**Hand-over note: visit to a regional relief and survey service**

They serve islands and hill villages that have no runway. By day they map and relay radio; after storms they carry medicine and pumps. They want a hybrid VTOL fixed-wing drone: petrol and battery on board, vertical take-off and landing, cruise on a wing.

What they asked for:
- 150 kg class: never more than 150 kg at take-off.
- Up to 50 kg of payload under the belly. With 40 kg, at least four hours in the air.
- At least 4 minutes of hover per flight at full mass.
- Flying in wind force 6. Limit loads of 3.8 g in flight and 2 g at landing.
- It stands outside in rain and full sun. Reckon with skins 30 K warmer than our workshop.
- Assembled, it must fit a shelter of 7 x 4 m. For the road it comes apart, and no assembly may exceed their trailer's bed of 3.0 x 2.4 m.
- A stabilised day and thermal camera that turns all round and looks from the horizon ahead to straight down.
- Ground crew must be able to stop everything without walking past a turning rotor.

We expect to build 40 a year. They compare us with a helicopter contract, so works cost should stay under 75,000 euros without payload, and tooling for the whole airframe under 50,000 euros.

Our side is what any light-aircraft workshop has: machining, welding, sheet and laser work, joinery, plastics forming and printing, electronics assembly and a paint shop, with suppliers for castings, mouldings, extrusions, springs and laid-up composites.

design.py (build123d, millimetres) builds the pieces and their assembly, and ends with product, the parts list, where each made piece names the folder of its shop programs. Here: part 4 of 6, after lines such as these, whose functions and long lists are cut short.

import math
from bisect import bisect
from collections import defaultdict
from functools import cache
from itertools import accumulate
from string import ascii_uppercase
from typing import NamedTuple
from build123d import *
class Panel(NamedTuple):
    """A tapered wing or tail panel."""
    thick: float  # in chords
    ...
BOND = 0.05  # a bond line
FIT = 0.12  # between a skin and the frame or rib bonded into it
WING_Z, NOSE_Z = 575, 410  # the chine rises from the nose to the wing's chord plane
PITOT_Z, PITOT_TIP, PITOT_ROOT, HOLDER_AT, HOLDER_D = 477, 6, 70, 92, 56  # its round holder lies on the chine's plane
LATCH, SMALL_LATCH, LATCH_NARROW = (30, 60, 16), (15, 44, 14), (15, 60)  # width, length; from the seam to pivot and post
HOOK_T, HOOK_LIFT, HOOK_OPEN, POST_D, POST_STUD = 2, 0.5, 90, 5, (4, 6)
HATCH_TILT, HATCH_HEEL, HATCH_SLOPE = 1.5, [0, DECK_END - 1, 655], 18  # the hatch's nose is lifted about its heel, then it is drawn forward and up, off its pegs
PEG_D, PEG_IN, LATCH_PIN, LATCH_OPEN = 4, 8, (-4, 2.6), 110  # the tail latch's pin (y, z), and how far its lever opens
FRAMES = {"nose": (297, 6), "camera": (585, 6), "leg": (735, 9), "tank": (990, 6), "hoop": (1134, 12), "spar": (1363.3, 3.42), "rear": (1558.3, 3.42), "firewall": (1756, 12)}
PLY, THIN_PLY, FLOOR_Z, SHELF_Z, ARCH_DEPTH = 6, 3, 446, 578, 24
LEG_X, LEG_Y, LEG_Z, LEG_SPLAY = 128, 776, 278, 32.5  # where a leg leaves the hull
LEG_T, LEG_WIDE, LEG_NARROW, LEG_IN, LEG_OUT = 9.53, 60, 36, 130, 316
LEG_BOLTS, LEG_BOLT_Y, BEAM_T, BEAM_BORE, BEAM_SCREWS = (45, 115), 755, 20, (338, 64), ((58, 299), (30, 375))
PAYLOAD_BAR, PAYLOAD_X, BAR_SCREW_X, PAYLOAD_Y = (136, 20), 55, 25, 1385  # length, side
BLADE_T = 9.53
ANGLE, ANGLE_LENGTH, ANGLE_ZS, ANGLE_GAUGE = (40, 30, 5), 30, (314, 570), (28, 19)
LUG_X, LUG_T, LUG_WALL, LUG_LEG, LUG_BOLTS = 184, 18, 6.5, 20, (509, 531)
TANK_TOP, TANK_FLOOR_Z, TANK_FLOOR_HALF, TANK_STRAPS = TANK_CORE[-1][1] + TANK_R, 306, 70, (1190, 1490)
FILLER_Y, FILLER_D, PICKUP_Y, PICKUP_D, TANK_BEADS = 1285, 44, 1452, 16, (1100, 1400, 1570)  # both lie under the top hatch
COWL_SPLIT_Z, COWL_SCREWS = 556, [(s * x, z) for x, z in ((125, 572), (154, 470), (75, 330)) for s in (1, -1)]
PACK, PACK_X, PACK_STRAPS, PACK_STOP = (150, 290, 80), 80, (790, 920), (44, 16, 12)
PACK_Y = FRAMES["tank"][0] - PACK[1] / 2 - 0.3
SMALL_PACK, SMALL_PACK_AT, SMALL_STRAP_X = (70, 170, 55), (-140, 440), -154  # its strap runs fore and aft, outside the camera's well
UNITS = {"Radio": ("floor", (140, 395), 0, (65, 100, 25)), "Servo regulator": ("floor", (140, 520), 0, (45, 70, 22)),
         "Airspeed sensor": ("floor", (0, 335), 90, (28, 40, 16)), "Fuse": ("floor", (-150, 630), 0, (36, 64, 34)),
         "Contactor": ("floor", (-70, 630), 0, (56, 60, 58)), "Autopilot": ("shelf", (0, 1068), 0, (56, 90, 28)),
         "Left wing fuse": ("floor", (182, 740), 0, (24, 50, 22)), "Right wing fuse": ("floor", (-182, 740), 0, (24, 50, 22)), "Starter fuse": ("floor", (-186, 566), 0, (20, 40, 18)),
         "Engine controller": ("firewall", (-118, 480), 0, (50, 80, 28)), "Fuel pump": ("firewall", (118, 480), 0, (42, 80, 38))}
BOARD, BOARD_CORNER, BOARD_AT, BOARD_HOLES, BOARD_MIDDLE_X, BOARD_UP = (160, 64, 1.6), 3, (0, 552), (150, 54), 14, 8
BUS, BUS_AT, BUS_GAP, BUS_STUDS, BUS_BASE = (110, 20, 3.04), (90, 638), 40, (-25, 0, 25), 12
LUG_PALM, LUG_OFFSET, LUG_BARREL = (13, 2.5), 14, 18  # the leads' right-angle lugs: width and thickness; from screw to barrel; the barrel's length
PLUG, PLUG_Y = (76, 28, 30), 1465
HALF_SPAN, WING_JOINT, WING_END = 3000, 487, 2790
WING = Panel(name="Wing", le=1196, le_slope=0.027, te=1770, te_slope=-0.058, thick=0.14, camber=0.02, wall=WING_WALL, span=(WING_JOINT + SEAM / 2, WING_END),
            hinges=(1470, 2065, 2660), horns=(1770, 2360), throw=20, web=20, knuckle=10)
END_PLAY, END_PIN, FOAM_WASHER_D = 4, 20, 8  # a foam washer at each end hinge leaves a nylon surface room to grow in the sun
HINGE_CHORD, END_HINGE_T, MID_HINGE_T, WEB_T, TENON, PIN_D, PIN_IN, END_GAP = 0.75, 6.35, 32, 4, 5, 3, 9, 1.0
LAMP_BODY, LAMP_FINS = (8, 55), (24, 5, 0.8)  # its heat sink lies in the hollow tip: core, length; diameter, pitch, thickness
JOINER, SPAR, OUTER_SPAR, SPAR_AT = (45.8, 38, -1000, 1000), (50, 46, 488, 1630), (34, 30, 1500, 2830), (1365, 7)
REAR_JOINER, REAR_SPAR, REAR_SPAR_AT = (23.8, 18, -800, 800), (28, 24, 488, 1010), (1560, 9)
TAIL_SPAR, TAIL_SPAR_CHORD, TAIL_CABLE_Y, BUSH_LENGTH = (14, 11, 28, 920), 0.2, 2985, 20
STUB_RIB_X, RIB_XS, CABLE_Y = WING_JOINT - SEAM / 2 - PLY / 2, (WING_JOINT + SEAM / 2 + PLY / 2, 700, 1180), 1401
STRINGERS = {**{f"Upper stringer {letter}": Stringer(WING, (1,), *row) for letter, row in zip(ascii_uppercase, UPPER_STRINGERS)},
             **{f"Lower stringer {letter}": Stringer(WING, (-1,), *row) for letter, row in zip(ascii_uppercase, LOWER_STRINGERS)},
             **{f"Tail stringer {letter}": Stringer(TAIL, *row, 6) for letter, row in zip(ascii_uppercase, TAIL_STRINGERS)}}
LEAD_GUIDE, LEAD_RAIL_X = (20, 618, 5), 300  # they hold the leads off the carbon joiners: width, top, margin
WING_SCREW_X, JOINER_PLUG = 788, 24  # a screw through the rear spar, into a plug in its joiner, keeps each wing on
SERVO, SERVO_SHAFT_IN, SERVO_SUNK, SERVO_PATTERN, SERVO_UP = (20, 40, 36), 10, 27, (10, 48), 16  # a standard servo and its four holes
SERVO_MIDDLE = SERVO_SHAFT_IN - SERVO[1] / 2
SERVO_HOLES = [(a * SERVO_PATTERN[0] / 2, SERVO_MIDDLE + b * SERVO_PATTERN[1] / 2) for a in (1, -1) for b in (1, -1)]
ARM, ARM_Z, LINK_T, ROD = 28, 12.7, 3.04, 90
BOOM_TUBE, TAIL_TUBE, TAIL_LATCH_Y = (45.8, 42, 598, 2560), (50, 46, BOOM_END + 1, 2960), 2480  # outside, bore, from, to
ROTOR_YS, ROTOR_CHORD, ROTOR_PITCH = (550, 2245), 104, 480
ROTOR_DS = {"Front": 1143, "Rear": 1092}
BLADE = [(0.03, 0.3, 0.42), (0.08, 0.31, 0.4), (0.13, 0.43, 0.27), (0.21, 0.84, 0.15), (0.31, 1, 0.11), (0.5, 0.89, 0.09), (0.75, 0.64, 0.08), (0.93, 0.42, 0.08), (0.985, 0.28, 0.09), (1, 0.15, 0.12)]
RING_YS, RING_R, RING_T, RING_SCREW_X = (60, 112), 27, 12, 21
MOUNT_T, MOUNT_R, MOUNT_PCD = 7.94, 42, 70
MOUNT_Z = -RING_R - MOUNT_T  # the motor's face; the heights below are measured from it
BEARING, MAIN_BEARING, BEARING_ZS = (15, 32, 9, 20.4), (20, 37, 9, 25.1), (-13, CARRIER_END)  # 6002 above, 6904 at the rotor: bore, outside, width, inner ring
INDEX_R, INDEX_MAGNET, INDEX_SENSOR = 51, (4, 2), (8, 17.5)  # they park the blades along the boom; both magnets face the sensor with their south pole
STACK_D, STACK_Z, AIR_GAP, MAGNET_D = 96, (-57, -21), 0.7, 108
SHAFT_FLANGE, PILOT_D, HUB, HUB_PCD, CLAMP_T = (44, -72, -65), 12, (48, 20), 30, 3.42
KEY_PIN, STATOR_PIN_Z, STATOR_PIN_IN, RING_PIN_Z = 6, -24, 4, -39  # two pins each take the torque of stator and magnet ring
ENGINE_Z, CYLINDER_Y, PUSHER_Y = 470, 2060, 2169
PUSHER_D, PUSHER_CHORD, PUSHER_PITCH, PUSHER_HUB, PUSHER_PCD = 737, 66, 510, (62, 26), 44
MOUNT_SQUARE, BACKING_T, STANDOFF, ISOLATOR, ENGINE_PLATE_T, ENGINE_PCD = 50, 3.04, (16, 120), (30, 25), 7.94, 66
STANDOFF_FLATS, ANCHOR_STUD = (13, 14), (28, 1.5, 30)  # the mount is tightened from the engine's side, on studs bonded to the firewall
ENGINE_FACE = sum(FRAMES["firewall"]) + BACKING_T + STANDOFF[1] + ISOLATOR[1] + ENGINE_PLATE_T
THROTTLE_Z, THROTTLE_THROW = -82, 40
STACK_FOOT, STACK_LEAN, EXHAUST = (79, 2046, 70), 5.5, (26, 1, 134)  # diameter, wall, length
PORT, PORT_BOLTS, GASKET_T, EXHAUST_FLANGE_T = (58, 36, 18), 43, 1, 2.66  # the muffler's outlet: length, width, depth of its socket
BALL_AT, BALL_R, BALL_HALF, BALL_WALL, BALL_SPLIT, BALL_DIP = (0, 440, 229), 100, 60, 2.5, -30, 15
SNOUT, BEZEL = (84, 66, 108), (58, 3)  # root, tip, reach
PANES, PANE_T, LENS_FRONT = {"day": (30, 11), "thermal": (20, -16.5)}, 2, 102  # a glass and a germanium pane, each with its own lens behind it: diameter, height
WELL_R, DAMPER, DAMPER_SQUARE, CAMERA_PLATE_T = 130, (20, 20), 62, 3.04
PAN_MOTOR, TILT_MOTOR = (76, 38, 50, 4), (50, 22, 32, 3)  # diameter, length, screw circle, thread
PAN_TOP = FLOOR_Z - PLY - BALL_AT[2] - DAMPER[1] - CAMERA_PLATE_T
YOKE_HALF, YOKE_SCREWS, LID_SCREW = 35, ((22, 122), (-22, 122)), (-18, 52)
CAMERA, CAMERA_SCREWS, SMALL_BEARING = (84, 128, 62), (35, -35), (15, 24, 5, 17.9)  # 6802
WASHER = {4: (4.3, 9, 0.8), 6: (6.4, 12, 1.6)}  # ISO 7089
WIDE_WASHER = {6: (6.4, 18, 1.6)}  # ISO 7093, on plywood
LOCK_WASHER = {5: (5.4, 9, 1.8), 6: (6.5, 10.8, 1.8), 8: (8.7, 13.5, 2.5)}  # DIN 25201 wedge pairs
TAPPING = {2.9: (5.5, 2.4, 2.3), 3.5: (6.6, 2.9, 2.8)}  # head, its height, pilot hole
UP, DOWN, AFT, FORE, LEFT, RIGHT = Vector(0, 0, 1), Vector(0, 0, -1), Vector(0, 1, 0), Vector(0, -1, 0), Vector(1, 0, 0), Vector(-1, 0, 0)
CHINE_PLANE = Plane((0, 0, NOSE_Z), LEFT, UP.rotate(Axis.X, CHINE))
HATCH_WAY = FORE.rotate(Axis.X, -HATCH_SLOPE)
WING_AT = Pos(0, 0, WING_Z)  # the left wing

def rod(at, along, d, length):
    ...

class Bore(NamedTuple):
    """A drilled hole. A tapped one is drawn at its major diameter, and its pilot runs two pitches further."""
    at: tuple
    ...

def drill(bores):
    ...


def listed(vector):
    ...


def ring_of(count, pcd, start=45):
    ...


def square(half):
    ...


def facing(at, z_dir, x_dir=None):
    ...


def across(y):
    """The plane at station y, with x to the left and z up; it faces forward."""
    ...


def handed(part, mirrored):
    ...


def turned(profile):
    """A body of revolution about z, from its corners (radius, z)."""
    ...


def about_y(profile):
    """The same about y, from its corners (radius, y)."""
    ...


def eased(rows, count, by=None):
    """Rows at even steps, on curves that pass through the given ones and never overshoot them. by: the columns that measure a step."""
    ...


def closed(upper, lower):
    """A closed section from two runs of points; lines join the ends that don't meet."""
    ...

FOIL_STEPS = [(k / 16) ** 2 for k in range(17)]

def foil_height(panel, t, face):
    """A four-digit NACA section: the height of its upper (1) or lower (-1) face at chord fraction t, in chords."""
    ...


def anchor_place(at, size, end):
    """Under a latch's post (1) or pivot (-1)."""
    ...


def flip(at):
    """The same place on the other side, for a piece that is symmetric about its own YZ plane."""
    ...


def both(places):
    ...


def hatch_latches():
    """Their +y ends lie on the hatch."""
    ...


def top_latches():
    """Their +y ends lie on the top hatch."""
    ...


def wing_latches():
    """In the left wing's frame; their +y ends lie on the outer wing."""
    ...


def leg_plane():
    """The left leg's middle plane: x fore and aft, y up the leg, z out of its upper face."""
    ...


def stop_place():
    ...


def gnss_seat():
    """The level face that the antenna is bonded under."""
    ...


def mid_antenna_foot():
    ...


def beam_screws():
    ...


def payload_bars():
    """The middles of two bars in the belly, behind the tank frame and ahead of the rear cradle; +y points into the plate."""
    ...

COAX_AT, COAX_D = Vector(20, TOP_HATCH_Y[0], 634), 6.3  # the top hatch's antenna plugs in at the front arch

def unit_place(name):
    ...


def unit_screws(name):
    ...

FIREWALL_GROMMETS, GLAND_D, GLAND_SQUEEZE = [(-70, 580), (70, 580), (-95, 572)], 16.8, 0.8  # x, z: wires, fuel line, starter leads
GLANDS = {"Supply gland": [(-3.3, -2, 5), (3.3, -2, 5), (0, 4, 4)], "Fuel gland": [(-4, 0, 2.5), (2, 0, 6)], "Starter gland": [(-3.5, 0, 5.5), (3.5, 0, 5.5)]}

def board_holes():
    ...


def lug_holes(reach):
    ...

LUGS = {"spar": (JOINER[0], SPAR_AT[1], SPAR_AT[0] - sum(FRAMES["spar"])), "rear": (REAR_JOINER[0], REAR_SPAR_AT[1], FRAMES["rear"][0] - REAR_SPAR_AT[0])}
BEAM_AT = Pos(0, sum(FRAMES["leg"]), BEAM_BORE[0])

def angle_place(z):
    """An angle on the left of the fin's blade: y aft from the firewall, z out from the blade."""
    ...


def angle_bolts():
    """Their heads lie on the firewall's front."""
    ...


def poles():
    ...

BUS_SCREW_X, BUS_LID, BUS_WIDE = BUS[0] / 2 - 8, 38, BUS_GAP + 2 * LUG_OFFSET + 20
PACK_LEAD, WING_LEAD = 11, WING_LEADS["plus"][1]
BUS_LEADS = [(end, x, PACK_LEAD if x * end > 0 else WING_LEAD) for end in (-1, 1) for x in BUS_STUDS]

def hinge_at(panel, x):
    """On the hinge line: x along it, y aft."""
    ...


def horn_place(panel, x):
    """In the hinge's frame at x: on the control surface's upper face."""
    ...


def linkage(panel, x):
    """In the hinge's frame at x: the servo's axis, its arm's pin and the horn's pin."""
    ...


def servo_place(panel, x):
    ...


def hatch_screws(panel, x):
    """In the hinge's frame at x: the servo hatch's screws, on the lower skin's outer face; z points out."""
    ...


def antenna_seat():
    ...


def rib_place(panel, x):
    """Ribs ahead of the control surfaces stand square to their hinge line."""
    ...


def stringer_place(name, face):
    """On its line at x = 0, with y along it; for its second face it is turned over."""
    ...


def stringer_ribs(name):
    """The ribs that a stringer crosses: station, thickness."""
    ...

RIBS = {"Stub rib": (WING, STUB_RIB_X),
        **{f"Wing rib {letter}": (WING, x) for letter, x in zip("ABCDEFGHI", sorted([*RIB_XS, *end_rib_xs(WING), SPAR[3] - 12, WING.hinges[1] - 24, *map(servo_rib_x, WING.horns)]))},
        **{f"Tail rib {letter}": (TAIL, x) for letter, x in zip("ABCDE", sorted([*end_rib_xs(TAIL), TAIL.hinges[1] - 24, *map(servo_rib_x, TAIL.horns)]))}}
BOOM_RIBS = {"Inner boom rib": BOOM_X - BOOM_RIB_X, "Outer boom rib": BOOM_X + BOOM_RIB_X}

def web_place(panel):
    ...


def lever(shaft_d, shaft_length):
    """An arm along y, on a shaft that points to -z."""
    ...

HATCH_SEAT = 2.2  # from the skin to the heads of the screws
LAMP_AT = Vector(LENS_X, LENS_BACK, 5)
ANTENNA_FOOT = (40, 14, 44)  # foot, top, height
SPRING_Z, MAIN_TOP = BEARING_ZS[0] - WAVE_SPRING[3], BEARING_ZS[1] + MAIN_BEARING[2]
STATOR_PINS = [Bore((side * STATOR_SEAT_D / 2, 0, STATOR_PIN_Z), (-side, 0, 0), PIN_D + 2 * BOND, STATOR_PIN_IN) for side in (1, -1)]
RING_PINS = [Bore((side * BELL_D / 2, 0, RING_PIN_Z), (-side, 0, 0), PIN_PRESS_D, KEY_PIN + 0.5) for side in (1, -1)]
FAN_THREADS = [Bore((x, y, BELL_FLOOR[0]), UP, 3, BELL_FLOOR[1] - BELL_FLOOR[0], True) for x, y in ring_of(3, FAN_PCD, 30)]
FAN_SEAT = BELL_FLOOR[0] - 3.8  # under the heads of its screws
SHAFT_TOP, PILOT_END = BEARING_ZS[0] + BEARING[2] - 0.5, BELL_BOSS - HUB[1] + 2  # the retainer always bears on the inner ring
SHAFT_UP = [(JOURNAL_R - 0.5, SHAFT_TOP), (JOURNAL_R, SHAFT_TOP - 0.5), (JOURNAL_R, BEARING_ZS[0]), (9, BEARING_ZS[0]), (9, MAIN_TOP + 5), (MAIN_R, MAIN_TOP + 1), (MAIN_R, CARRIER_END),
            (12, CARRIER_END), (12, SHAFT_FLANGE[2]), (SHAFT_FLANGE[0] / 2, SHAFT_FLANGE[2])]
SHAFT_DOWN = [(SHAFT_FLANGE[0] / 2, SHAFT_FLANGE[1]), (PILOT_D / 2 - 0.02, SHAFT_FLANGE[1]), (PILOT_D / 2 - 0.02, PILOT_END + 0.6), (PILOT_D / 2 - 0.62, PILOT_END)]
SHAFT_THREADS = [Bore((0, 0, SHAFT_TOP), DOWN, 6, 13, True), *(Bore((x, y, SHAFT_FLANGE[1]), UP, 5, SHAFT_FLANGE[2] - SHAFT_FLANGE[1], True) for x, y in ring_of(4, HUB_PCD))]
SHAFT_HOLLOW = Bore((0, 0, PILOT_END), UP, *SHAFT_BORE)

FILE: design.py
@cache
def make_rotor_shaft():
    with BuildPart() as shaft:
        add(turned([(0, SHAFT_TOP), *SHAFT_UP, *SHAFT_DOWN, (0, PILOT_END)]))
        drill([*SHAFT_THREADS, SHAFT_HOLLOW])
    return shaft.part


RETAINER_T = 2.28


@cache
def make_retainer():
    return turned([(3.2, 0), (10, 0), (10, RETAINER_T), (3.2, RETAINER_T)])


@cache
def make_clamp_plate(d, count, pcd):
    with BuildPart() as plate:
        with BuildSketch():
            Circle(d / 2 - 1)
            Circle(PILOT_D / 2, mode=Mode.SUBTRACT)
            with Locations(ring_of(count, pcd)):
                Circle(2.7, mode=Mode.SUBTRACT)
        extrude(amount=CLAMP_T)
    return plate.part


@cache
def make_propeller(diameter, chord, pitch, hand, hub, count, pcd):
    """Two blades along y; it drives the air toward -z, and with hand 1 turns anticlockwise about z."""
    def section(r, c, thick):
        r, c, shape = r * diameter / 2, c * chord, Panel(thick=thick, camber=0.035)
        angle = math.atan2(pitch, 2 * math.pi * r) * min(1, (r / diameter / 0.11) ** 2)
        lead = min(0.6, 0.2 * chord / c + 0.18)
        spot = lambda u, v: Vector(-hand * (u * math.cos(angle) - v * math.sin(angle)), r, u * math.sin(angle) + v * math.cos(angle))
        return closed(*([spot(c * (lead - t), c * foil_height(shape, t, face)) for t in FOIL_STEPS[::2]] for face in (1, -1)))

    blade = Solid.make_loft([section(*row) for row in eased(BLADE, 24, by=(0,))])
    with BuildPart() as propeller:
        Cylinder(hub[0] / 2, hub[1])
        add([blade, blade.rotate(Axis.Z, 180)])
        Hole(PILOT_D / 2)
        with Locations(ring_of(count, pcd)):
            Hole(2.6)
    return propeller.part


@cache
def make_rotor(end, hand):
    return make_propeller(ROTOR_DS[end], ROTOR_CHORD, ROTOR_PITCH, hand, HUB, 4, HUB_PCD)


@cache
def make_pusher():
    return make_propeller(PUSHER_D, PUSHER_CHORD, PUSHER_PITCH, 1, PUSHER_HUB, 6, PUSHER_PCD)


# ================================================================ engine; z = 0 is the crank's axis
CLIP_Y, CLIP_REACH = 1862, 20


@cache
def make_lead_clip():
    """Grips a standoff, and in its eye an ignition lead."""
    with BuildPart() as clip:
        with BuildSketch():
            Circle(STANDOFF[0] / 2 + 2)
            with Locations((CLIP_REACH / 2, 0)):
                Rectangle(CLIP_REACH, 5)
            with Locations((CLIP_REACH, 0)):
                Circle(4.6)
                Circle(2.6, mode=Mode.SUBTRACT)
            Circle(STANDOFF[0] / 2 - 0.02, mode=Mode.SUBTRACT)
            with Locations((-STANDOFF[0] / 2, 0)):
                Rectangle(8, 2, mode=Mode.SUBTRACT)
        extrude(amount=6, both=True)
    return clip.part


@cache
def make_backing_plate():
    with BuildPart() as plate:
        with BuildSketch():
            RectangleRounded(2 * MOUNT_SQUARE + 40, 2 * MOUNT_SQUARE + 40, 14)
            Circle(40, mode=Mode.SUBTRACT)
            with Locations(square(MOUNT_SQUARE)):
                Circle(4.2, mode=Mode.SUBTRACT)
        extrude(amount=BACKING_T)
    return plate.part


STANDOFF_OUT = [(STANDOFF[0] / 2 - 0.5, 0), (STANDOFF[0] / 2, 0.5), (STANDOFF[0] / 2, STANDOFF[1] - 0.5), (STANDOFF[0] / 2 - 0.5, STANDOFF[1])]
STANDOFF_THREADS = [Bore((0, 0, 0), UP, 8, 18, True), Bore((0, 0, STANDOFF[1]), DOWN, 8, 18, True)]


@cache
def make_standoff():
    with BuildPart() as standoff:
        add(turned([(0, 0), *STANDOFF_OUT, (0, STANDOFF[1])]))
        with BuildSketch(Plane.XY.offset(STANDOFF[1])):
            with GridLocations(0, STANDOFF_FLATS[0] + 4, 1, 2):
                Rectangle(STANDOFF[0], 4)
        extrude(amount=-STANDOFF_FLATS[1], mode=Mode.SUBTRACT)
        drill(STANDOFF_THREADS)
    return standoff.part


@cache
def make_anchor_stud():
    plate, thick, long = ANCHOR_STUD
    return turned([(0, -long), (4, -long), (4, 0), (plate / 2, 0), (plate / 2, thick), (0, thick)])


THROTTLE_SERVO = facing((ROD / 2, ENGINE_FACE, THROTTLE_Z), AFT, UP)
THROTTLE_SERVO_THREADS = [Bore((THROTTLE_SERVO * Pos(x, y, 0)).position, FORE, 3, ENGINE_PLATE_T, True) for x, y in SERVO_HOLES]


@cache
def make_engine_plate():
    with BuildPart() as plate:
        with BuildSketch(across(ENGINE_FACE)):
            RectangleRounded(2 * MOUNT_SQUARE + 30, 2 * MOUNT_SQUARE + 30, 15)
            with Locations((ROD / 2 + SERVO_MIDDLE, THROTTLE_Z + 12)):
                RectangleRounded(72, 58, 6)
            Circle(20, mode=Mode.SUBTRACT)
            with Locations(square(MOUNT_SQUARE)):
                Circle(4.2, mode=Mode.SUBTRACT)
            with Locations(ring_of(4, ENGINE_PCD, 0)):
                Circle(3.2, mode=Mode.SUBTRACT)
            with Locations((ROD / 2 + SERVO_MIDDLE, THROTTLE_Z)):
                Rectangle(SERVO[1] + 0.6, SERVO[0] + 0.6, mode=Mode.SUBTRACT)
        extrude(amount=ENGINE_PLATE_T)
        drill(THROTTLE_SERVO_THREADS)
    return plate.part


def stack_places():
    x, y, z = STACK_FOOT
    return both([facing((x, y, z - 16), UP.rotate(Axis.Y, STACK_LEAN), LEFT.rotate(Axis.Y, STACK_LEAN))])


PORT_HOLES = [(0, end * PORT_BOLTS / 2) for end in (1, -1)]


def engine_threads():
    ports = [Plane(at * Pos(x, y, PORT[2])) for at in stack_places() for x, y in PORT_HOLES]
    return [*(Bore((x, ENGINE_FACE, z), AFT, 6, 14) for x, z in ring_of(4, ENGINE_PCD, 0)), *(Bore(s.origin, -s.z_dir, 5, 13) for s in ports)]


@cache
def make_engine():
    """An opposed twin with its starter-generator in front, throttle body and air filter below and a muffler on each cylinder."""
    face, nose, y = ENGINE_FACE, PUSHER_Y - 13, CYLINDER_Y
    with BuildPart() as engine:
        add(about_y([(0, face), (42, face), (42, face + 52), (34, face + 56), (34, face + 66), (48, face + 76), (50, y + 36), (34, y + 62), (24, nose - 8), (24, nose), (0, nose)]))
        for side in (1, -1):
            fins = [(r, 62 + 7 * k + step) for k in range(12) for r, step in ((30, 0), (42, 0), (42, 2.5), (30, 2.5))]
            barrel = turned([(0, 30), (30, 30), *fins, (30, 148), (14, 152), (9, 152), (9, 160), (12, 160), (12, 176), (10, 178), (0, 178)])
            add(barrel.moved(facing((0, y + side * 8, 0), (side, 0, 0))))
            with Locations((side * (STACK_FOOT[0] + 3), STACK_FOOT[1] + 12, 46)):
                Box(40, 78, 24)
        for at in stack_places():
            with BuildSketch(Plane(at).offset(PORT[2])):
                SlotOverall(*PORT[:2], rotation=90)
            extrude(amount=-PORT[2] - 6)
            add(at * rod((0, 0, 0), UP, EXHAUST[0] + 0.2, 30), mode=Mode.SUBTRACT)
        add([rod((-ROD / 2 - 50, face + 95, THROTTLE_Z), LEFT, 42, 30), rod((-ROD / 2 - 22, face + 84, THROTTLE_Z), LEFT, 34, 80), rod((0, face + 84, THROTTLE_Z), UP, 30, 40), rod((-ROD / 2, face + ARM_Z + 3.2, THROTTLE_Z), AFT, 14, 60)])
        drill([*engine_threads(), Bore((0, nose, 0), FORE, 25.1, 60), Bore((-ROD / 2, face + ARM_Z, THROTTLE_Z), AFT, 6.1, 30)])
    return engine.part


def pusher_place():
    return facing((0, PUSHER_Y + PUSHER_HUB[1] / 2, 0), FORE, LEFT)


def crank_threads():
    return [Bore((pusher_place() * Pos(x, y, PUSHER_HUB[1] / 2)).position, FORE, 5, 12.5) for x, y in ring_of(6, PUSHER_PCD)]


@cache
def make_crank():
    y = PUSHER_Y
    with BuildPart() as crank:
        add(about_y([(0, y - 72.5), (12.5, y - 72.5), (12.5, y - 12.5), (30, y - 12.5), (30, y), (PILOT_D / 2 - 0.02, y), (PILOT_D / 2 - 0.02, y + 22), (0, y + 22)]))
        drill(crank_threads())
    return crank.part


@cache
def make_throttle_lever():
    return lever(6, 29.9)


@cache
def make_port_plate(thickness):
    """A stack's flange, or the gasket under it."""
    with BuildPart() as plate:
        with BuildSketch():
            SlotOverall(*PORT[:2], rotation=90)
            Circle(EXHAUST[0] / 2 + 0.1, mode=Mode.SUBTRACT)
            with Locations(PORT_HOLES):
                Circle(2.7, mode=Mode.SUBTRACT)
        extrude(amount=thickness)
    return plate.part


@cache
def make_exhaust_stack():
    d, wall, length = EXHAUST
    with BuildPart() as stack:
        add(turned([(d / 2 - wall, 0), (d / 2, 0), (d / 2, length), (d / 2 - wall, length)]))
    return stack.part


# ================================================================ camera, about the ball's centre; it looks toward -y
@cache
def make_camera_plate():
    with BuildPart() as plate:
        with BuildSketch():
            RectangleRounded(2 * DAMPER_SQUARE + 24, 2 * DAMPER_SQUARE + 24, 12)
            with PolarLocations(DAMPER_SQUARE + 34, 4):
                Circle(50, mode=Mode.SUBTRACT)
            Circle(12, mode=Mode.SUBTRACT)
            with Locations(square(DAMPER_SQUARE) + ring_of(4, PAN_MOTOR[2])):
                Circle(2.2, mode=Mode.SUBTRACT)
        extrude(amount=CAMERA_PLATE_T)
    return plate.part


def gimbal_threads(size, rotor):
    return [Bore((x, y, 0 if rotor else size[1]), UP if rotor else DOWN, size[3], 2 * size[3]) for x, y in ring_of(4, size[2])]


@cache
def make_gimbal_motor(size, rotor):
    """A hollow-shaft motor with its bearings and encoder: the rotor from z = 0, the stator above it."""
    r, long, shaft = size[0] / 2, size[1], size[2] / 2 - 5
    with BuildPart() as half:
        if rotor:
            add(turned([(6, 0), (r - 1, 0), (r, 1), (r, long / 2 - 0.1), (shaft, long / 2 - 0.1), (shaft, long - 3.1), (6, long - 3.1)]))
        else:
            add(turned([(shaft + 0.05, long / 2), (r, long / 2), (r, long - 1), (r - 1, long), (6, long), (6, long - 3), (shaft + 0.05, long - 3)]))
        drill(gimbal_threads(size, rotor))
    return half.part


YOKE_TOP, CHEEK_X = PAN_TOP - PAN_MOTOR[1], BALL_HALF + 1
SLIP_RING_FLANGE = 2


@cache
def make_slip_ring(rotor):
    """A capsule that hangs in the pan motor's hollow shaft; z = 0 is the motor's underside."""
    top = PAN_MOTOR[1]
    if rotor:
        return turned([(0, 0), (5.95, 0), (5.95, 6), (2.5, 6), (2.5, top - 4), (0, top - 4)])
    return turned([(2.55, 6.1), (5.6, 6.1), (5.6, top), (10, top), (10, top + SLIP_RING_FLANGE), (0, top + SLIP_RING_FLANGE), (0, top - 3.9), (2.55, top - 3.9)])


@cache
def make_yoke():
    """The fork's bridge, open below, with a box behind the ball."""
    with BuildPart() as yoke:
        with BuildSketch(Plane.XY.offset(YOKE_TOP)):
            Rectangle(2 * CHEEK_X, 2 * YOKE_HALF)
        extrude(amount=BALL_R + 4 - YOKE_TOP)
        with BuildSketch(Plane.YZ) as box:
            Polygon((YOKE_HALF - 3, 126), (72, 100), (108, 58), (114, 34), (114, 12), (106, 12), (106, -22), (78, -22), (YOKE_HALF - 3, 74), align=None)
        extrude(amount=BALL_HALF - 6, both=True)
        with BuildSketch(Plane.YZ):
            add(box.sketch_local)
            offset(amount=-BALL_WALL, kind=Kind.INTERSECTION)
        extrude(amount=BALL_HALF - 6 - BALL_WALL, both=True, mode=Mode.SUBTRACT)
        Sphere(BALL_R + 2, mode=Mode.SUBTRACT)
        with BuildSketch(Plane.XY.offset(YOKE_TOP - 5)):
            RectangleRounded(2 * CHEEK_X - 20, 2 * YOKE_HALF - 10, 4)
        extrude(amount=-50, mode=Mode.SUBTRACT)
        drill([Bore((0, 0, YOKE_TOP), DOWN, 14, 6), Bore((CHEEK_X, 0, 122), RIGHT, 12, 12), *(Bore((x, y, YOKE_TOP), DOWN, 4.3, 6) for x, y in ring_of(4, PAN_MOTOR[2])),
               *(Bore((side * CHEEK_X, y, z), (-side, 0, 0), TAPPING[3.5][2], 11) for side in (1, -1) for y, z in YOKE_SCREWS)])
    return yoke.part


TILT_FACE, TRUNNION_X = BALL_HALF + TILT_MOTOR[1], BALL_HALF + 3
TILT_SEAT = Bore((TRUNNION_X, 0, 0), LEFT, SMALL_BEARING[1] + 0.03, SMALL_BEARING[2] + 0.6)  # bonded, since nylon creeps out of a press fit; the tilt motor locates the ball endwise


def tilt_screws():
    return [(z, y) for y, z in ring_of(4, TILT_MOTOR[2])]


def cap(radius, x):
    """The part of a sphere beyond x."""
    with BuildPart() as dome:
        with BuildSketch(Plane.XY):
            Circle(radius)
            with Locations((x, 0)):
                Rectangle(radius - x - 0.05, radius, align=Align.MIN, mode=Mode.INTERSECT)
        revolve(axis=Axis.X)
    return dome.part


@cache
def make_cheek(driven):
    """A cap of the ball on an arm; the left one holds the tilt motor, the right one the bearing."""
    boss = rod((TILT_FACE, 0, 0), LEFT, TILT_MOTOR[0] - 4, 30) if driven else rod((TRUNNION_X, 0, 0), LEFT, SMALL_BEARING[1] + 7, 50)
    with BuildPart() as cheek:
        add(cap(BALL_R, CHEEK_X))
        with BuildSketch(Plane.YZ.offset(CHEEK_X)):
            with Locations((0, 44)):
                RectangleRounded(2 * YOKE_HALF, YOKE_TOP - 52, 6, align=(Align.CENTER, Align.MIN))
        extrude(amount=12)
        add(cap(BALL_R - BALL_WALL, CHEEK_X - 2) - boss, mode=Mode.SUBTRACT)
        drill([Bore((CHEEK_X + depth, y, z), LEFT, d, 14) for y, z in YOKE_SCREWS for depth, d in ((0, 3.8), (6, 7.4))])
        if driven:
            with Locations((TILT_FACE, 0, 11), (CHEEK_X - 1, 0, 98)):
                Box(9, 9, 36, align=(Align.MIN, Align.CENTER, Align.CENTER), mode=Mode.SUBTRACT)
            with Locations((CHEEK_X - 1, 0, 60)):
                Box(9, 9, 68, align=(Align.MIN, Align.CENTER, Align.MIN), mode=Mode.SUBTRACT)
            drill([Bore((TILT_FACE + depth, y, z), LEFT, d, 20) for y, z in tilt_screws() for depth, d in ((0, 3.3), (5, 6.2))])
        else:
            drill([TILT_SEAT, Bore((TRUNNION_X, 0, 0), LEFT, SMALL_BEARING[1] - 3, 28)])
    return handed(cheek.part, not driven)


def ball_body(wall=0.0):
    with BuildPart() as ball:
        Sphere(BALL_R - wall, rotation=(0, 90, 0))
        Box(2 * (BALL_HALF - 1.2 * wall), 300, 300, mode=Mode.INTERSECT)
    return ball.part


CAMERA_X = -BALL_HALF + 1.2 * BALL_WALL  # the wall that the camera is screwed to


AXLE_SPIGOT, AXLE_COLLAR = (10, 2.8), (SMALL_BEARING[3] - 0.4, TRUNNION_X - BALL_HALF)  # diameter, length
AXLE_END, AXLE_R, SPIGOT_R = AXLE_COLLAR[1] + SMALL_BEARING[2], SMALL_BEARING[0] / 2 + 0.003, AXLE_SPIGOT[0] / 2 - 0.08  # the journal is 15 k5
# from each end to the collar
AXLE_OUT = [(AXLE_R - 0.4, AXLE_END), (AXLE_R, AXLE_END - 0.4), (AXLE_R, AXLE_COLLAR[1]), (AXLE_COLLAR[0] / 2, AXLE_COLLAR[1])]
AXLE_IN = [(SPIGOT_R - 0.4, -AXLE_SPIGOT[1]), (SPIGOT_R, 0.4 - AXLE_SPIGOT[1]), (SPIGOT_R, 0), (AXLE_COLLAR[0] / 2, 0)]


@cache
def make_tilt_axle():
    """A stub that is bonded into the ball's right wall."""
    return turned([(0, -AXLE_SPIGOT[1]), *AXLE_IN, *AXLE_OUT[::-1], (0, AXLE_END)])


@cache
def make_ball_cup():
    with BuildPart() as cup:
        add(ball_body())
        add(ball_body(BALL_WALL), mode=Mode.SUBTRACT)
        split(bisect_by=across(BALL_SPLIT), keep=Keep.BOTTOM)
        drill([Bore((BALL_HALF, 0, 0), RIGHT, 12, 4), Bore((-BALL_HALF, 0, 0), LEFT, AXLE_SPIGOT[0], 4),
               *(Bore((BALL_HALF, y, z), RIGHT, 3.3, 4) for y, z in tilt_screws()), *(Bore((-BALL_HALF, 0, z), LEFT, 3.3, 4) for z in CAMERA_SCREWS),
               *(Bore((side * BALL_HALF, LID_SCREW[0], -side * LID_SCREW[1]), (-side, 0, 0), 3.2, 4) for side in (1, -1))])
    return cup.part


@cache
def make_ball_lid():
    root, tip, reach = SNOUT
    base = math.sqrt(BALL_R ** 2 - root ** 2 / 4) - 2
    with BuildPart() as lid:
        add([ball_body(), about_y([(0, -base), (root / 2 + 1, -base), (tip / 2, -reach), (0, -reach)])])
        add(ball_body(BALL_WALL), mode=Mode.SUBTRACT)
        split(bisect_by=across(BALL_SPLIT - 0.3), keep=Keep.TOP)
        for side in (1, -1):
            with Locations((-side * CAMERA_X - side * 0.1, LID_SCREW[0] + 6, -side * LID_SCREW[1])):
                Box(7, 26, 10, align=(Align.MAX if side > 0 else Align.MIN, Align.MAX, Align.CENTER))
            with Locations((-side * CAMERA_X, BALL_SPLIT - 0.3, -side * LID_SCREW[1])):
                Box(2, 8, 10, align=(Align.CENTER, Align.MAX, Align.CENTER))
        drill([Bore((0, -reach, 0), AFT, BEZEL[0] + 0.3, BEZEL[1] + 0.5), Bore((0, -reach, 0), AFT, BEZEL[0] - 4, 20),
               *(Bore((side * BALL_HALF, LID_SCREW[0], -side * LID_SCREW[1]), (-side, 0, 0), TAPPING[2.9][2], 11) for side in (1, -1))])
    return lid.part


BEZEL_FACE = 0.4 - SNOUT[2]


@cache
def make_bezel():
    """A dark plate in the snout, with a rebate for each pane."""
    with BuildPart() as bezel:
        add(rod((0, BEZEL_FACE, 0), AFT, *BEZEL))
        drill([Bore((0, BEZEL_FACE, z), AFT, d + more, depth) for d, z in PANES.values() for more, depth in ((0.3, PANE_T + BOND), (-2, BEZEL[1]))])
    return bezel.part


@cache
def make_window(name):
    d, z = PANES[name]
    with BuildPart() as pane:
        add(rod((0, BEZEL_FACE, z), AFT, d, PANE_T))
    return pane.part


CAMERA_THREADS = [Bore((CAMERA_X, 0, z), LEFT, 3, 7) for z in CAMERA_SCREWS]


@cache
def make_camera():
    wide, long, high = CAMERA
    with BuildPart() as camera:
        with BuildSketch(Plane.YZ.offset(CAMERA_X)):
            RectangleRounded(long, high, 6)
            RectangleRounded(16, CAMERA_SCREWS[0] * 2 + 12, 3)
        extrude(amount=wide)
        add([rod((0, -long / 2, z), FORE, d - 1, LENS_FRONT - long / 2) for d, z in PANES.values()])
        drill(CAMERA_THREADS)
    return camera.part


# ================================================================ where each piece goes, and in what order
PLACES, BODIES = defaultdict(list), defaultdict(list)
JOINS, JOINTS, LOOPS, DRIVES, GROUPS, CABLES = [], [], [], [], [], []

class Build:
    """The steps that put a group together. Places and ways are given in its frame; flipped, it is the mirror image on the other side."""

    def __init__(self, frame=Location(), flipped=False, body="frame", steps=None):
        self.frame, self.flipped, self.body, self.steps = frame, flipped, body, [] if steps is None else steps

    def aside(self, at=Location(), body=None):
        """A group that is built on the bench first."""
        return Build(self.frame * at, self.flipped, body or self.body)

    def within(self, at=Location(), body=None):
        """The same steps, told in another frame."""
        return Build(self.frame * at, self.flipped, body or self.body, self.steps)

    def place(self, at):
        return flip(self.frame * at) if self.flipped else self.frame * at

    def point(self, p):
        return self.place(Pos(Vector(p))).position

    def way(self, v):
        return listed((self.point(v) - self.point((0, 0, 0))).normalized())

    def add(self, piece, at=Location(), body=None, **joins):
        PLACES[piece].append(self.place(at))
        copy = f"{piece}-{len(PLACES[piece])}"
        BODIES[body or self.body].append(copy)
        JOINS.extend([copy, other, kind] for kind, others in joins.items() for other in others)
        return copy

    def step(self, copies, way, travel):
        self.steps.append({"put": copies, **({"from": self.way(way), "travel": travel} if self.steps else {})})
        return copies

    def put(self, piece, at=Location(), way=UP, travel=120, body=None, **joins):
        return self.step([self.add(piece, at, body, **joins)], way, travel)[0]

    def push(self, piece, places, travel=50, body=None, **joins):
        """Screws, nuts and fittings, each along its own axis."""
        return [self.put(piece, at, Plane(at).z_dir, travel, body, **joins) for at in places]

    def screw(self, d, length, places, washer, kind="Screw", further=0):
        """Screws on "Wide" washers, which spare plywood, or on "Lock" washers."""
        self.push(f"{washer} washer M{d}", places, 10 + further)
        thick = {"Wide": WIDE_WASHER, "Lock": LOCK_WASHER}[washer][d][2]
        self.push(f"{kind} M{d}x{length}", [at * Pos(0, 0, thick) for at in places], length + 2 + further)

    def nut(self, at, grip):
        """A washer and a lock nut behind a stack, on the M6 screw that enters it at that place."""
        behind = at * Pos(0, 0, -grip) * Rot(180, 0, 0)
        self.push("Washer M6", [behind], 16)
        self.push("Nut M6", [behind * Pos(0, 0, WASHER[6][2])], 14)

    def bolt(self, length, at, grip):
        self.push(f"Screw M6x{length}", [at], length + 2)
        self.nut(at, grip)

    def wrap(self, piece, at, around):
        self.steps.append({"put": [self.add(piece, at, tie=around)], "in_place": "threaded"})

    def take(self, name, group, way, travel):
        GROUPS.append({"group": name, "steps": group.steps})
        self.step([f"@{name}"], way, travel)

    def hinge(self, name, on, at, axis, limits=None):
        """A joint that moves the body of the same name."""
        JOINTS.append({"name": name, "type": "hinge", "on": on, "moves": name, "at": listed(self.point(at)), "axis": self.way(axis), **({"range": limits} if limits else {})})

    def cable(self, d, colour, corners, bodies=None):
        """Straight runs between corners, which are rounded at over three diameters."""
        points, through = [self.point(p) for p in corners], []
        ways = [(b - a).normalized() for a, b in zip(points, points[1:])]
        for k, p in enumerate(points):
            before, after = ways[max(k - 1, 0)], ways[min(k, len(ways) - 1)]
            lead = max(3.3 * d * math.tan(math.radians(before.get_angle(after)) / 2), 2)
            ends = [(p - before * lead, before), (p + after * lead, after)] if 0 < k < len(ways) else [(p, after)]
            through += [[bodies[k] if bodies else self.body, listed(q), listed(way)] for q, way in ends]
        CABLES.append({"d": d, "finish": f"{colour} rubber", "through": through})


def drive(joint, by, rated, peak, speed):
    DRIVES.append({"joint": joint, "by": by, "rated": rated, "peak": peak, "speed": speed, "brake": False})


def fit_units(build, base):
    for name in UNITS:
        if UNITS[name][0] == base:
            build.push(name, [unit_place(name)], 70)
            build.push("Tapping screw 2.9x9.5", unit_screws(name), 12)


def fit_servo(build, at, arm_at, name):
    return build.step([build.add("Servo", at), build.add("Servo arm", arm_at, f"{name} servo")], Plane(at).z_dir, 45)


def pin_clevis(build, name, axis, at, link):
    build.put("Pin 3x8", facing(at - axis * 4, axis), axis, 9, f"{name} rod", press=[link])


def fit_pushrod(build, name, axis, start, end, way):
    """From a servo's arm, to which it is pinned, to the horn or lever of the joint called name."""
    link = build.put("Pushrod", facing(start, axis.cross(end - start), axis), way, 40, f"{name} rod")
    pin_clevis(build, name, axis, start, link)
    build.hinge(f"{name} rod", f"{name} servo", start, axis)
    LOOPS.append({"between": [f"{name} rod", name], "at": listed(build.point(end)), "axis": build.way(axis)})
    return link


def fit_anchors(build, piece, places, size, end, skin_copy):
    """From inside a skin, for the posts (1) or pivots (-1) of its latches."""
    for at in places:
        build.put(piece, anchor_place(at, size, end), -Plane(at).z_dir, 10, glue=[skin_copy])


def fit_latches(build, piece, size, label, places, held):
    """Each hook's pivot is screwed into the fixed side of a seam, and its post into the body that it holds. Returns their joints, opened."""
    names = [f"{label} latch {k}" for k in range(1, len(places) + 1)]
    for name, at in zip(names, places):
        pivot = anchor_place(at, size, -1)
        pair = build.step([build.add(piece, pivot), build.add(f"{piece} lever", pivot, name)], Plane(at).z_dir, 10)
        build.push("Latch post", [anchor_place(at, size, 1)], 12, held)
        build.within(pivot).hinge(name, "frame", (0, 0, HOOK_LIFT + HOOK_T / 2), UP, [0, HOOK_OPEN])
        JOINTS[-1]["holds_by"] = pair
    return dict.fromkeys(names, HOOK_OPEN)


def fit_tail_latch(build, name, tube):
    """Its own spring holds its lever shut."""
    seat = build.within(Pos(0, TAIL_LATCH_Y, TAIL_TUBE[0] / 2 + BOND))
    pair = seat.step([seat.add("Tail latch", glue=[tube]), seat.add("Tail latch lever", body=name)], UP, 10)
    seat.hinge(name, "frame", (0, *LATCH_PIN), LEFT, [0, LATCH_OPEN])
    JOINTS[-1]["holds_by"] = pair


def lift_off(name, at, way, travel, latches):
    JOINTS.append({"name": name, "type": "slide", "on": "frame", "moves": name, "at": listed(at), "axis": listed(way), "range": [0, travel], "comes_out": True, "holds_by": "hand", "after": latches})


def build_fuselage(main):
    hull = main.put("Hull", CHINE_PLANE.location)
    frames = {name: main.put(name, travel=400, glue=[hull]) for name in ("Nose frame", "Camera frame", "Leg frame", "Tank frame", "Firewall")}
    liner = main.put("Bay liner", travel=400, glue=[hull])
    for key, name in (("spar", "Spar cradle"), ("rear", "Rear cradle")):
        frames[name] = main.put(name, travel=400, glue=[liner])
        for turn in (0, 180):
            main.within(Location((0, FRAMES[key][0] + FRAMES[key][1] / 2, 0), (0, 0, turn))).put(f"{name} guard", way=(-1, 0, 0.6), travel=20, glue=[frames[name]])
    lugs, fixing = {}, {"tank": (25, "Wide"), "spar": (20, "Lock"), "rear": (20, "Lock")}
    for key, piece, y, turn in (("spar", "Spar lug", SPAR_AT[0], 180), ("rear", "Rear lug", REAR_SPAR_AT[0], 0)):
        for side in (1, -1):
            at = Location((side * LUG_X, y, WING_Z), (0, 0, turn))
            lugs.setdefault(key, []).append(main.put(piece, at))
            seats = [at * facing(Vector(hole.at) + AFT * FRAMES[key][1], AFT) for hole in lug_holes(LUGS[key][2])]
            main.screw(6, fixing[key][0], seats, fixing[key][1], further=45)
    for (key, at), frame in zip(payload_bars().items(), ("Tank frame", "Rear cradle")):
        main.put("Payload bar", at, glue=[frames[frame]])
        main.screw(6, fixing[key][0], [at * facing((side * BAR_SCREW_X, PAYLOAD_BAR[1] / 2 + FRAMES[key][1], 0), AFT) for side in (1, -1)], fixing[key][1])
    main.put("Leg beam", BEAM_AT, travel=300, glue=[frames["Leg frame"]])
    main.screw(6, 25, [facing((x, FRAMES["leg"][0], z), FORE) for x, z in beam_screws()], "Wide")
    for flipped in (False, True):
        side, leg = Build(flipped=flipped, steps=main.steps), leg_plane()
        strut = side.put("Leg", leg.location, -leg.y_dir, LEG_IN + 20)
        if flipped:
            PLACES["Leg"][-1] *= Rot(0, 180, 0)  # the same plate, turned over
        side.push("Screw M6x25", [leg.location * Pos(LEG_BOLT_Y - LEG_Y, y, LEG_T / 2) for y in LEG_BOLTS], 27)
        side.put("Foot", leg.location, -leg.y_dir, 25, glue=[strut])
    front, rear = FRAMES["firewall"][0], sum(FRAMES["firewall"])
    main.put("Backing plate", facing((0, rear, ENGINE_Z), AFT, LEFT), AFT, 80, glue=[frames["Firewall"]])
    for at in both(map(angle_place, ANGLE_ZS)):
        main.put("Fin angle", at, AFT, 60)
    for at in angle_bolts():
        main.screw(6, 30, [at], "Wide")
        main.nut(at, rear - front + ANGLE[2])
    fin = main.aside()
    blade = fin.put("Fin blade")
    fin.put("Fin", way=Vector(0, 0.15, -1), travel=290, glue=[blade])
    main.take("fin", fin, AFT, 200)
    for z in ANGLE_ZS:
        main.bolt(30, facing((BLADE_T / 2 + ANGLE[2], rear + ANGLE_GAUGE[0], z), LEFT), BLADE_T + 2 * ANGLE[2])
    for name, (x, z) in zip(GLANDS, FIREWALL_GROMMETS):
        main.push(name, [facing((x, rear, z), AFT, RIGHT)], 20, snap=[frames["Firewall"]])
    for x, z in square(MOUNT_SQUARE)[::-1]:
        foot = facing((x, rear + BACKING_T, ENGINE_Z + z), AFT)
        main.push("Anchor stud", [facing((x, front, ENGINE_Z + z), FORE)], 32, glue=[frames["Firewall"]])
        standoff = main.push("Standoff", [foot])
        if z < 0:
            main.put("Lead clip", facing((x, CLIP_Y, ENGINE_Z + z), AFT, (x, 0, 0)), AFT, 40, clamp=standoff)
        main.push("Isolator", [foot * Pos(0, 0, STANDOFF[1])], 20)
    fit_units(main, "firewall")

    for name, y, way in (("Tank frame", sum(FRAMES["tank"]), AFT), ("Firewall", front, FORE)):
        main.push("Tank buffer", [facing((0, y, ENGINE_Z), way, LEFT)], 20, glue=[frames[name]])
    fuel = main.aside()
    board = fuel.put("Tank floor")
    fuel.put("Tank pad", glue=[board])
    tank = fuel.put("Tank")
    fuel.put("Scupper", Pos(0, FILLER_Y, TANK_TOP), travel=25, press=[tank])
    fuel.put("Filler cap", Pos(0, FILLER_Y, TANK_TOP + 18), travel=15, press=[tank])
    fuel.put("Fuel pick-up", Location((0, PICKUP_Y, TANK_TOP), (0, 0, 90)), travel=15, press=[tank])
    for y in TANK_STRAPS:
        fuel.wrap("Tank strap", Pos(0, y, 0), [tank])
    main.take("tank", fuel, UP, 340)
    JOINS.extend([board, frames[name], "glue"] for name in ("Tank frame", "Spar cradle", "Rear cradle"))
    hoop = main.put("Hoop", travel=200, glue=[hull])
    shelf = main.put("Shelf", travel=100, glue=[hoop, frames["Tank frame"]])
    main.put("Bay wall", way=FORE, travel=20, glue=[hoop, shelf])
    fit_units(main, "shelf")
    well = main.put("Camera well", travel=300, glue=[hull])
    floor = main.put("Floor", travel=300, glue=[hull, well, frames["Camera frame"], frames["Leg frame"]])
    tapes = [main.put(f"{end} chine tape {hand}", way=way, travel=10, glue=[hull]) for end in ("Front", "Main") for hand, way in (("left", RIGHT), ("right", LEFT))]
    fit_units(main, "floor")
    reach = lambda length: (length + PACK_STOP[1]) / 2 + 0.3
    stops = [Pos(side * PACK_X, PACK_Y - reach(PACK[1]), FLOOR_Z) for side in (1, -1)]
    stops += [Location((SMALL_PACK_AT[0] + side * reach(SMALL_PACK[0]), SMALL_PACK_AT[1], FLOOR_Z), (0, 0, 90)) for side in (1, -1)]
    main.push("Pack stop", stops, 20, glue=[floor])
    board_at = Pos(*BOARD_AT, FLOOR_Z)
    main.push("Spacer", [board_at * Pos(x, y, 0) for x, y in board_holes()])
    main.put("Distribution board", board_at * Pos(0, 0, BOARD_UP))
    main.push("Tapping screw 2.9x16", [board_at * Pos(x, y, BOARD_UP + BOARD[2]) for x, y in board_holes()], 18)
    bus = main.within(Pos(*BUS_AT, FLOOR_Z + BOND))
    bus.put("Bus base", glue=[floor])
    for end in (1, -1):
        bar, leads = bus.within(Pos(0, end * BUS_GAP / 2, BUS_BASE)), [(x, d) for of, x, d in BUS_LEADS if of == end]
        for x, _ in leads:
            bar.put("Nut M6", facing((x, 0, 0), DOWN, LEFT), travel=20)
        bar.put("Bus bar", travel=40)
        bar.push("Tapping screw 3.5x13", [Pos(side * BUS_SCREW_X, 0, BUS[2]) for side in (1, -1)], 15)
        for x, d in leads:
            bar.put("Large cable lug" if d == PACK_LEAD else "Cable lug", Location((x, 0, BUS[2]), (0, 0, 90 - 90 * end)), travel=30)
            bar.push("Screw M6x16", [Pos(x, 0, BUS[2] + LUG_PALM[1])], 30)
    bus.put("Bus cover", travel=40)
    bus.push("Tapping screw 2.9x9.5", [Pos(0, 0, BUS_LID + 2)], 12)
    main.put("Stop switch", stop_place(), Plane(stop_place()).z_dir, 40, glue=[hull])

    joiners = [main.put(piece, Pos(0, y, WING_Z + z), LEFT, 1300, glue=lugs[key]) for piece, key, (y, z) in (("Joiner", "spar", SPAR_AT), ("Rear joiner", "rear", REAR_SPAR_AT))]
    main.push("Joiner plug", both([WING_AT * facing((WING_SCREW_X, *REAR_SPAR_AT), LEFT, UP)]), 30, glue=joiners[1:])
    stubs, root_skins = [], []
    for hand, flipped in (("left", False), ("right", True)):
        side = Build(WING_AT, flipped, steps=main.steps)
        main.put(f"Lead guide {hand}", travel=20, glue=joiners[:1])
        side.put("Lead rail", Pos(LEAD_RAIL_X, 0, 0), LEFT, 720, glue=joiners)
        stubs.append(side.put("Stub rib", rib_place(WING, STUB_RIB_X), LEFT, 540, glue=joiners))
        side.put("Wing socket", facing((WING_JOINT, PLUG_Y, 9), UP, AFT), LEFT, 40, glue=stubs[-1:])
        root_skins.append(main.put(f"Root skin {hand}", way=(-1 if flipped else 1, 0, -3), travel=60, glue=[hull, stubs[-1]]))
    top = main.aside()
    back = top.put("Back", glue=[hoop, frames["Firewall"], *stubs, *root_skins])
    arches = [top.put(piece, way=DOWN, glue=[back]) for piece in ("Front arch", "Rear arch")]
    fit_anchors(top, "Back anchor nut", top_latches() + both(WING_AT * at for at in wing_latches()), LATCH, -1, back)
    main.take("back", top, UP, 120)
    coax = facing(COAX_AT + AFT * 4.5, AFT)
    main.push("Coax plug", [coax], 10, press=main.push("Coax socket", [coax], 20, glue=arches[:1]))
    top = main.aside()
    deck = top.put("Deck", CHINE_PLANE.location, glue=[hull, *tapes, frames["Tank frame"], shelf, hoop])
    fit_anchors(top, "Hump anchor nut", hatch_latches(), SMALL_LATCH, -1, deck)
    top.put("Hatch seal", CHINE_PLANE.location, -CHINE_PLANE.z_dir, 200, glue=[deck, frames["Nose frame"]])
    cover = top.put("GNSS cover", way=-CHINE_PLANE.z_dir, glue=[deck])
    top.put("GNSS antenna", Pos(gnss_seat() + DOWN * BOND), DOWN, glue=[cover])
    holder = top.put("Pitot holder", way=-CHINE_PLANE.z_dir, glue=[deck])
    top.put("Pitot", facing((0, PITOT_ROOT, PITOT_Z), FORE), FORE, 60, glue=[holder])
    main.take("deck", top, UP, 260)
    main.put("Lower cowl", way=AFT, travel=200)
    main.push("Tapping screw 3.5x16", cowl_screws(COWL_SCREWS[2:]), 150)


def cowl_screws(spots):
    return [facing((x, sum(FRAMES["firewall"]) + 5, z), AFT) for x, z in spots]


def close_fuselage(main):
    """Batteries and hatches go in last."""
    for side in (1, -1):
        at = Pos(side * PACK_X, PACK_Y, FLOOR_Z)
        pack = main.put("Lift pack", at, travel=300)
        for y in PACK_STRAPS:
            main.wrap("Lift pack strap", Pos(side * PACK_X, y, FLOOR_Z), [pack])
        main.push("Pack plug", [at * Pos(pole) for pole in poles()], 20, press=[pack])
    pack = main.put("Avionics pack", Pos(*SMALL_PACK_AT, FLOOR_Z), travel=300)
    main.wrap("Avionics pack strap", Location((SMALL_STRAP_X, SMALL_PACK_AT[1], FLOOR_Z), (0, 0, 90)), [pack])
    bench = main.aside(body="hatch")
    hatch = bench.put("Hatch", CHINE_PLANE.location)
    bench.put("Hatch tongue", way=DOWN, travel=30, glue=[hatch])
    fit_anchors(bench, "Hump anchor nut", hatch_latches(), SMALL_LATCH, 1, hatch)
    main.take("hatch", bench, HATCH_WAY, 200)
    main.steps[-1]["turn"] = {"at": HATCH_HEEL, "axis": listed(RIGHT), "angle": HATCH_TILT}
    lift_off("hatch", HATCH_HEEL, HATCH_WAY, 200, {**fit_latches(main, "Small latch", SMALL_LATCH, "hatch", hatch_latches(), "hatch"), "hatch.turn": HATCH_TILT})
    JOINTS[-1].update(type="turn-slide", about=listed(RIGHT), range={"turn": [0, HATCH_TILT], "slide": JOINTS[-1]["range"]})
    # The top hatch needs no seal: it opens on the tank's bay, which is lined, walled off and drained
    bench = main.aside(body="top hatch")
    hatch = bench.put("Top hatch")
    bench.put("Short antenna", Pos(mid_antenna_foot()), travel=15, glue=[hatch])
    fit_anchors(bench, "Back anchor nut", top_latches(), LATCH, 1, hatch)
    main.take("top hatch", bench, UP, 30)
    lift_off("top hatch", mid_antenna_foot(), UP, 30, fit_latches(main, "Latch", LATCH, "top hatch", top_latches(), "top hatch"))


def fit_ribs(build, panel, spar_at, way):
    """Threads a panel's ribs on its spar."""
    ribs = []
    stations_of = {name: x for name, (of, x) in RIBS.items() if of is panel and name != "Stub rib"} | (BOOM_RIBS if panel is WING else {})
    for name, x in sorted(stations_of.items(), key=lambda item: item[1] * way.X):
        ribs.append((x, build.put(name, rib_place(panel, x), way, round(OUTER_SPAR[3] - x if panel is WING else x) + 30, glue=[spar_at(x)])))
    return ribs


def fit_controls(build, panel, hand, kind, ribs):
    """The two control surfaces on their web."""
    names, bench = [f"{hand} {which} {kind}" for which in ("inner", "outer")], build.aside()
    first, middle, last = (bench.within(hinge_at(panel, x)) for x in panel.hinges)
    along = Plane(hinge_at(panel, panel.hinges[1])).x_dir
    hinges = [middle.put(f"{panel.name} middle hinge")]
    middle.push("Pin 3x50", [facing((-25, 0, 0), LEFT)], glue=hinges)
    for name, x, which, end, way in zip(names, panel.horns, ("Inner", "Outer"), (first, last), (-1, 1)):
        surface = bench.put(f"{which} {kind} {hand}", way=along * way, travel=40, body=name)
        station = bench.within(hinge_at(panel, x) * horn_place(panel, x), name)
        horn = station.put("Horn", travel=55, glue=[surface])
        station.put("Horn cap", Pos(0, 0, BOND), travel=10, glue=[horn])
        end.push("Foam washer", [facing((-way * (END_HINGE_T / 2 + END_PLAY), 0, 0), LEFT * way)], 15)
        hinges.append(end.put(f"{panel.name} end hinge", way=LEFT * way, travel=15))
        end.push("Pin 3x20", [facing((way * (END_HINGE_T / 2 - END_PIN), 0, 0), LEFT * way)], 24, press=hinges[-1:])
        bench.within(hinge_at(panel, x)).hinge(name, "frame", (0, 0, 0), LEFT, [-panel.throw, panel.throw])
    ahead = [rib for x, rib in ribs if panel.hinges[0] < x < panel.hinges[-1]]
    web = bench.put(f"{panel.name} web", web_place(panel), -Plane(hinge_at(panel, panel.hinges[1])).y_dir, 15, glue=hinges + ahead)
    build.take(f"{hand} {kind}s", bench, AFT, 160)
    return web, names


def fit_stringers(build, panel, ribs):
    """Returns those on either face."""
    stringers = {1: [], -1: []}
    for name, stringer in STRINGERS.items():
        for face in stringer.faces if stringer.panel is panel else ():
            stringers[face].append(build.put(name, stringer_place(name, face), UP * face, 25, glue=[rib for x, rib in ribs if x in dict(stringer_ribs(name))]))
    return stringers


def close_panel(build, panel, hand, inside, stringers):
    """Both skins."""
    bench = build.aside()
    lower = bench.put(f"{panel.name} lower skin {hand}", glue=inside + stringers[-1])
    for x in panel.horns:
        for at in hatch_screws(panel, x):
            bench.within(hinge_at(panel, x)).put("Hatch block", at * Pos(0, 0, -panel.wall - FIT), UP, 60, glue=[lower])
    tape = bench.put(f"{'Nose' if panel is WING else 'Tail'} tape {hand}", travel=30, glue=[lower])
    build.take(f"{hand} {panel.name.lower()} lower skin", bench, DOWN, 80)
    bench = build.aside()
    upper = bench.put(f"{panel.name} upper skin {hand}", glue=[lower, tape, *inside, *stringers[1]])
    fit_anchors(bench, "Wing anchor nut", wing_latches() if panel is WING else (), LATCH, 1, upper)
    build.take(f"{hand} {panel.name.lower()} upper skin", bench, UP, 80)
    return upper


def fit_hatches(build, panel, hand, names):
    """Each comes with its servo and pushrod on it."""
    for name, x, which in zip(names, panel.horns, ("inner", "outer")):
        station, (axis, start, end) = build.within(hinge_at(panel, x)), linkage(panel, x)
        works, hatch = station.aside(), station.aside()
        drive(name, fit_servo(works, servo_place(panel, x), facing(axis, LEFT, FORE), name), 3.8, 5.7, 300)
        link = fit_pushrod(works, name, LEFT, start, end, DOWN)
        station.hinge(f"{name} servo", "frame", axis, LEFT)
        hatch.put(f"{panel.name} {which} servo hatch {hand}")
        hatch.take(f"{name} servo", works, UP, 55)
        hatch.push("Tapping screw 2.9x9.5", [servo_place(panel, x) * Pos(u, v, 3) for u, v in SERVO_HOLES], 12)
        station.take(f"{name} hatch", hatch, DOWN, 60)
        station.push("Tapping screw 2.9x9.5", [at * Pos(0, 0, HATCH_SEAT) for at in hatch_screws(panel, x)], 12)
        pin_clevis(station, name, LEFT, end, link)


def build_wing(main, hand):
    wing = Build(WING_AT, hand == "right")
    spar = wing.put("Spar", Pos(sum(SPAR[2:]) / 2, *SPAR_AT))
    bushes = [wing.put("Spar bush", facing((x, *SPAR_AT), LEFT), LEFT, 150, glue=[spar]) for x in (OUTER_SPAR[2], SPAR[3] - BUSH_LENGTH)]
    outer = wing.put("Outer spar", Pos(sum(OUTER_SPAR[2:]) / 2, *SPAR_AT), LEFT, 150, glue=bushes)
    ribs = fit_ribs(wing, WING, lambda x: spar if x < SPAR[3] else outer, LEFT)
    wing.put("Rear spar", Location((sum(REAR_SPAR[2:]) / 2, *REAR_SPAR_AT), (0, 0, 180 * wing.flipped)), RIGHT, 750, glue=[rib for x, rib in ribs if x < REAR_SPAR[3]])
    stringers = fit_stringers(wing, WING, ribs)
    wing.put("Wing plug", facing((WING_JOINT, PLUG_Y, 9), UP, FORE), RIGHT, 40, glue=[ribs[0][1]])
    web, names = fit_controls(wing, WING, hand, "aileron", ribs)
    tip = wing.put(f"Wing tip {hand}", way=LEFT, travel=80, glue=[outer])
    light = wing.aside()
    lens = light.put(f"Lens {hand}", Pos(LAMP_AT), glue=[tip])
    light.put("Lamp", facing(LAMP_AT, FORE), AFT, 15, glue=[lens])
    wing.take(f"{hand} light", light, FORE, 60 + LAMP_BODY[1])
    upper = close_panel(wing, WING, hand, [web, tip, *(rib for _, rib in ribs)], stringers)
    fit_hatches(wing, WING, hand, names)
    foot = wing.put("Antenna foot", Pos(antenna_seat()), glue=[upper])
    wing.put("Antenna", Pos(antenna_seat() + UP * ANTENNA_FOOT[2]), travel=40, glue=[foot])
    side = Build(WING_AT, hand == "right", steps=main.steps)
    side.take(f"{hand} wing", wing, LEFT, 540)
    fit_latches(side, "Latch", LATCH, f"{hand} wing", wing_latches(), "frame")
    side.screw(6, 16, [facing((WING_SCREW_X, REAR_SPAR_AT[0], REAR_SPAR_AT[1] - REAR_SPAR[0] / 2), DOWN)], "Lock")


def motor_place(y):
    return Location((0, y, MOUNT_Z), (0, 0, 0 if y == ROTOR_YS[0] else 180))


def build_motor(boom, name, y):
    motor = boom.aside(motor_place(y))
    carrier = motor.put("Motor carrier")
    motor.push("Pin 3x6", [facing(Vector(pin.at) + Vector(pin.along) * pin.depth, -Vector(pin.along)) for pin in STATOR_PINS], 8, glue=[carrier])
    stator = motor.put("Stator", way=DOWN, travel=60, glue=[carrier])
    rotor, (upper, lower) = motor.within(body=name), (Pos(0, 0, z) for z in BEARING_ZS)
    rings = motor.step([motor.add("Bearing 6904 outer", lower, press=[carrier]), rotor.add("Bearing 6904 inner", lower)], DOWN, 20)
    shaft = rotor.put("Rotor shaft", way=DOWN, travel=70, press=rings[1:])
    motor.put("Wave spring", Pos(0, 0, SPRING_Z), travel=20)
    motor.step([motor.add("Bearing 6002 outer", upper), rotor.add("Bearing 6002 inner", upper, press=[shaft])], UP, 20)
    rotor.push("Retainer", [upper * Pos(0, 0, BEARING[2])])
    rotor.screw(6, 12, [upper * Pos(0, 0, BEARING[2] + RETAINER_T)], "Lock")
    can = rotor.aside()
    bell = can.put("Bell")
    magnets = can.put("Magnet ring", glue=[bell], travel=50)
    can.push("Pin 3x6", [facing(Vector(pin.at) + Vector(pin.along) * KEY_PIN, -Vector(pin.along)) for pin in RING_PINS], 8, press=[bell])
    can.put("Motor fan", way=DOWN, travel=15)
    can.push("Screw M3x8", [facing((*hole.at[:2], FAN_SEAT), DOWN) for hole in FAN_THREADS], 12)
    can.push("Index magnet", [Pos(0, end * INDEX_R, STACK_Z[1] + BOND) for end in (1, -1)], 10, glue=[magnets])
    rotor.take(f"{name} bell", can, DOWN, 90)
    mount = motor.aside()
    plate = mount.put("Motor plate")
    mount.push("Index sensor", [facing((0, INDEX_R, 0), DOWN)], 10, glue=[plate])
    motor.take(f"{name} plate", mount, UP, 30)
    motor.push("Screw M5x16", [Pos(x, v, MOUNT_T) for x, v in ring_of(4, MOUNT_PCD)], 18)
    boom.take(f"{name} motor", motor, DOWN, 60)
    boom.within(motor_place(y)).push("Screw M4x16", [facing((side * RING_SCREW_X, v, 0), DOWN) for side in (1, -1) for v in RING_YS], 18)
    motor.hinge(name, "frame", (0, 0, BEARING_ZS[1]), UP)
    drive(name, [stator, magnets], 22, 38, 22000)
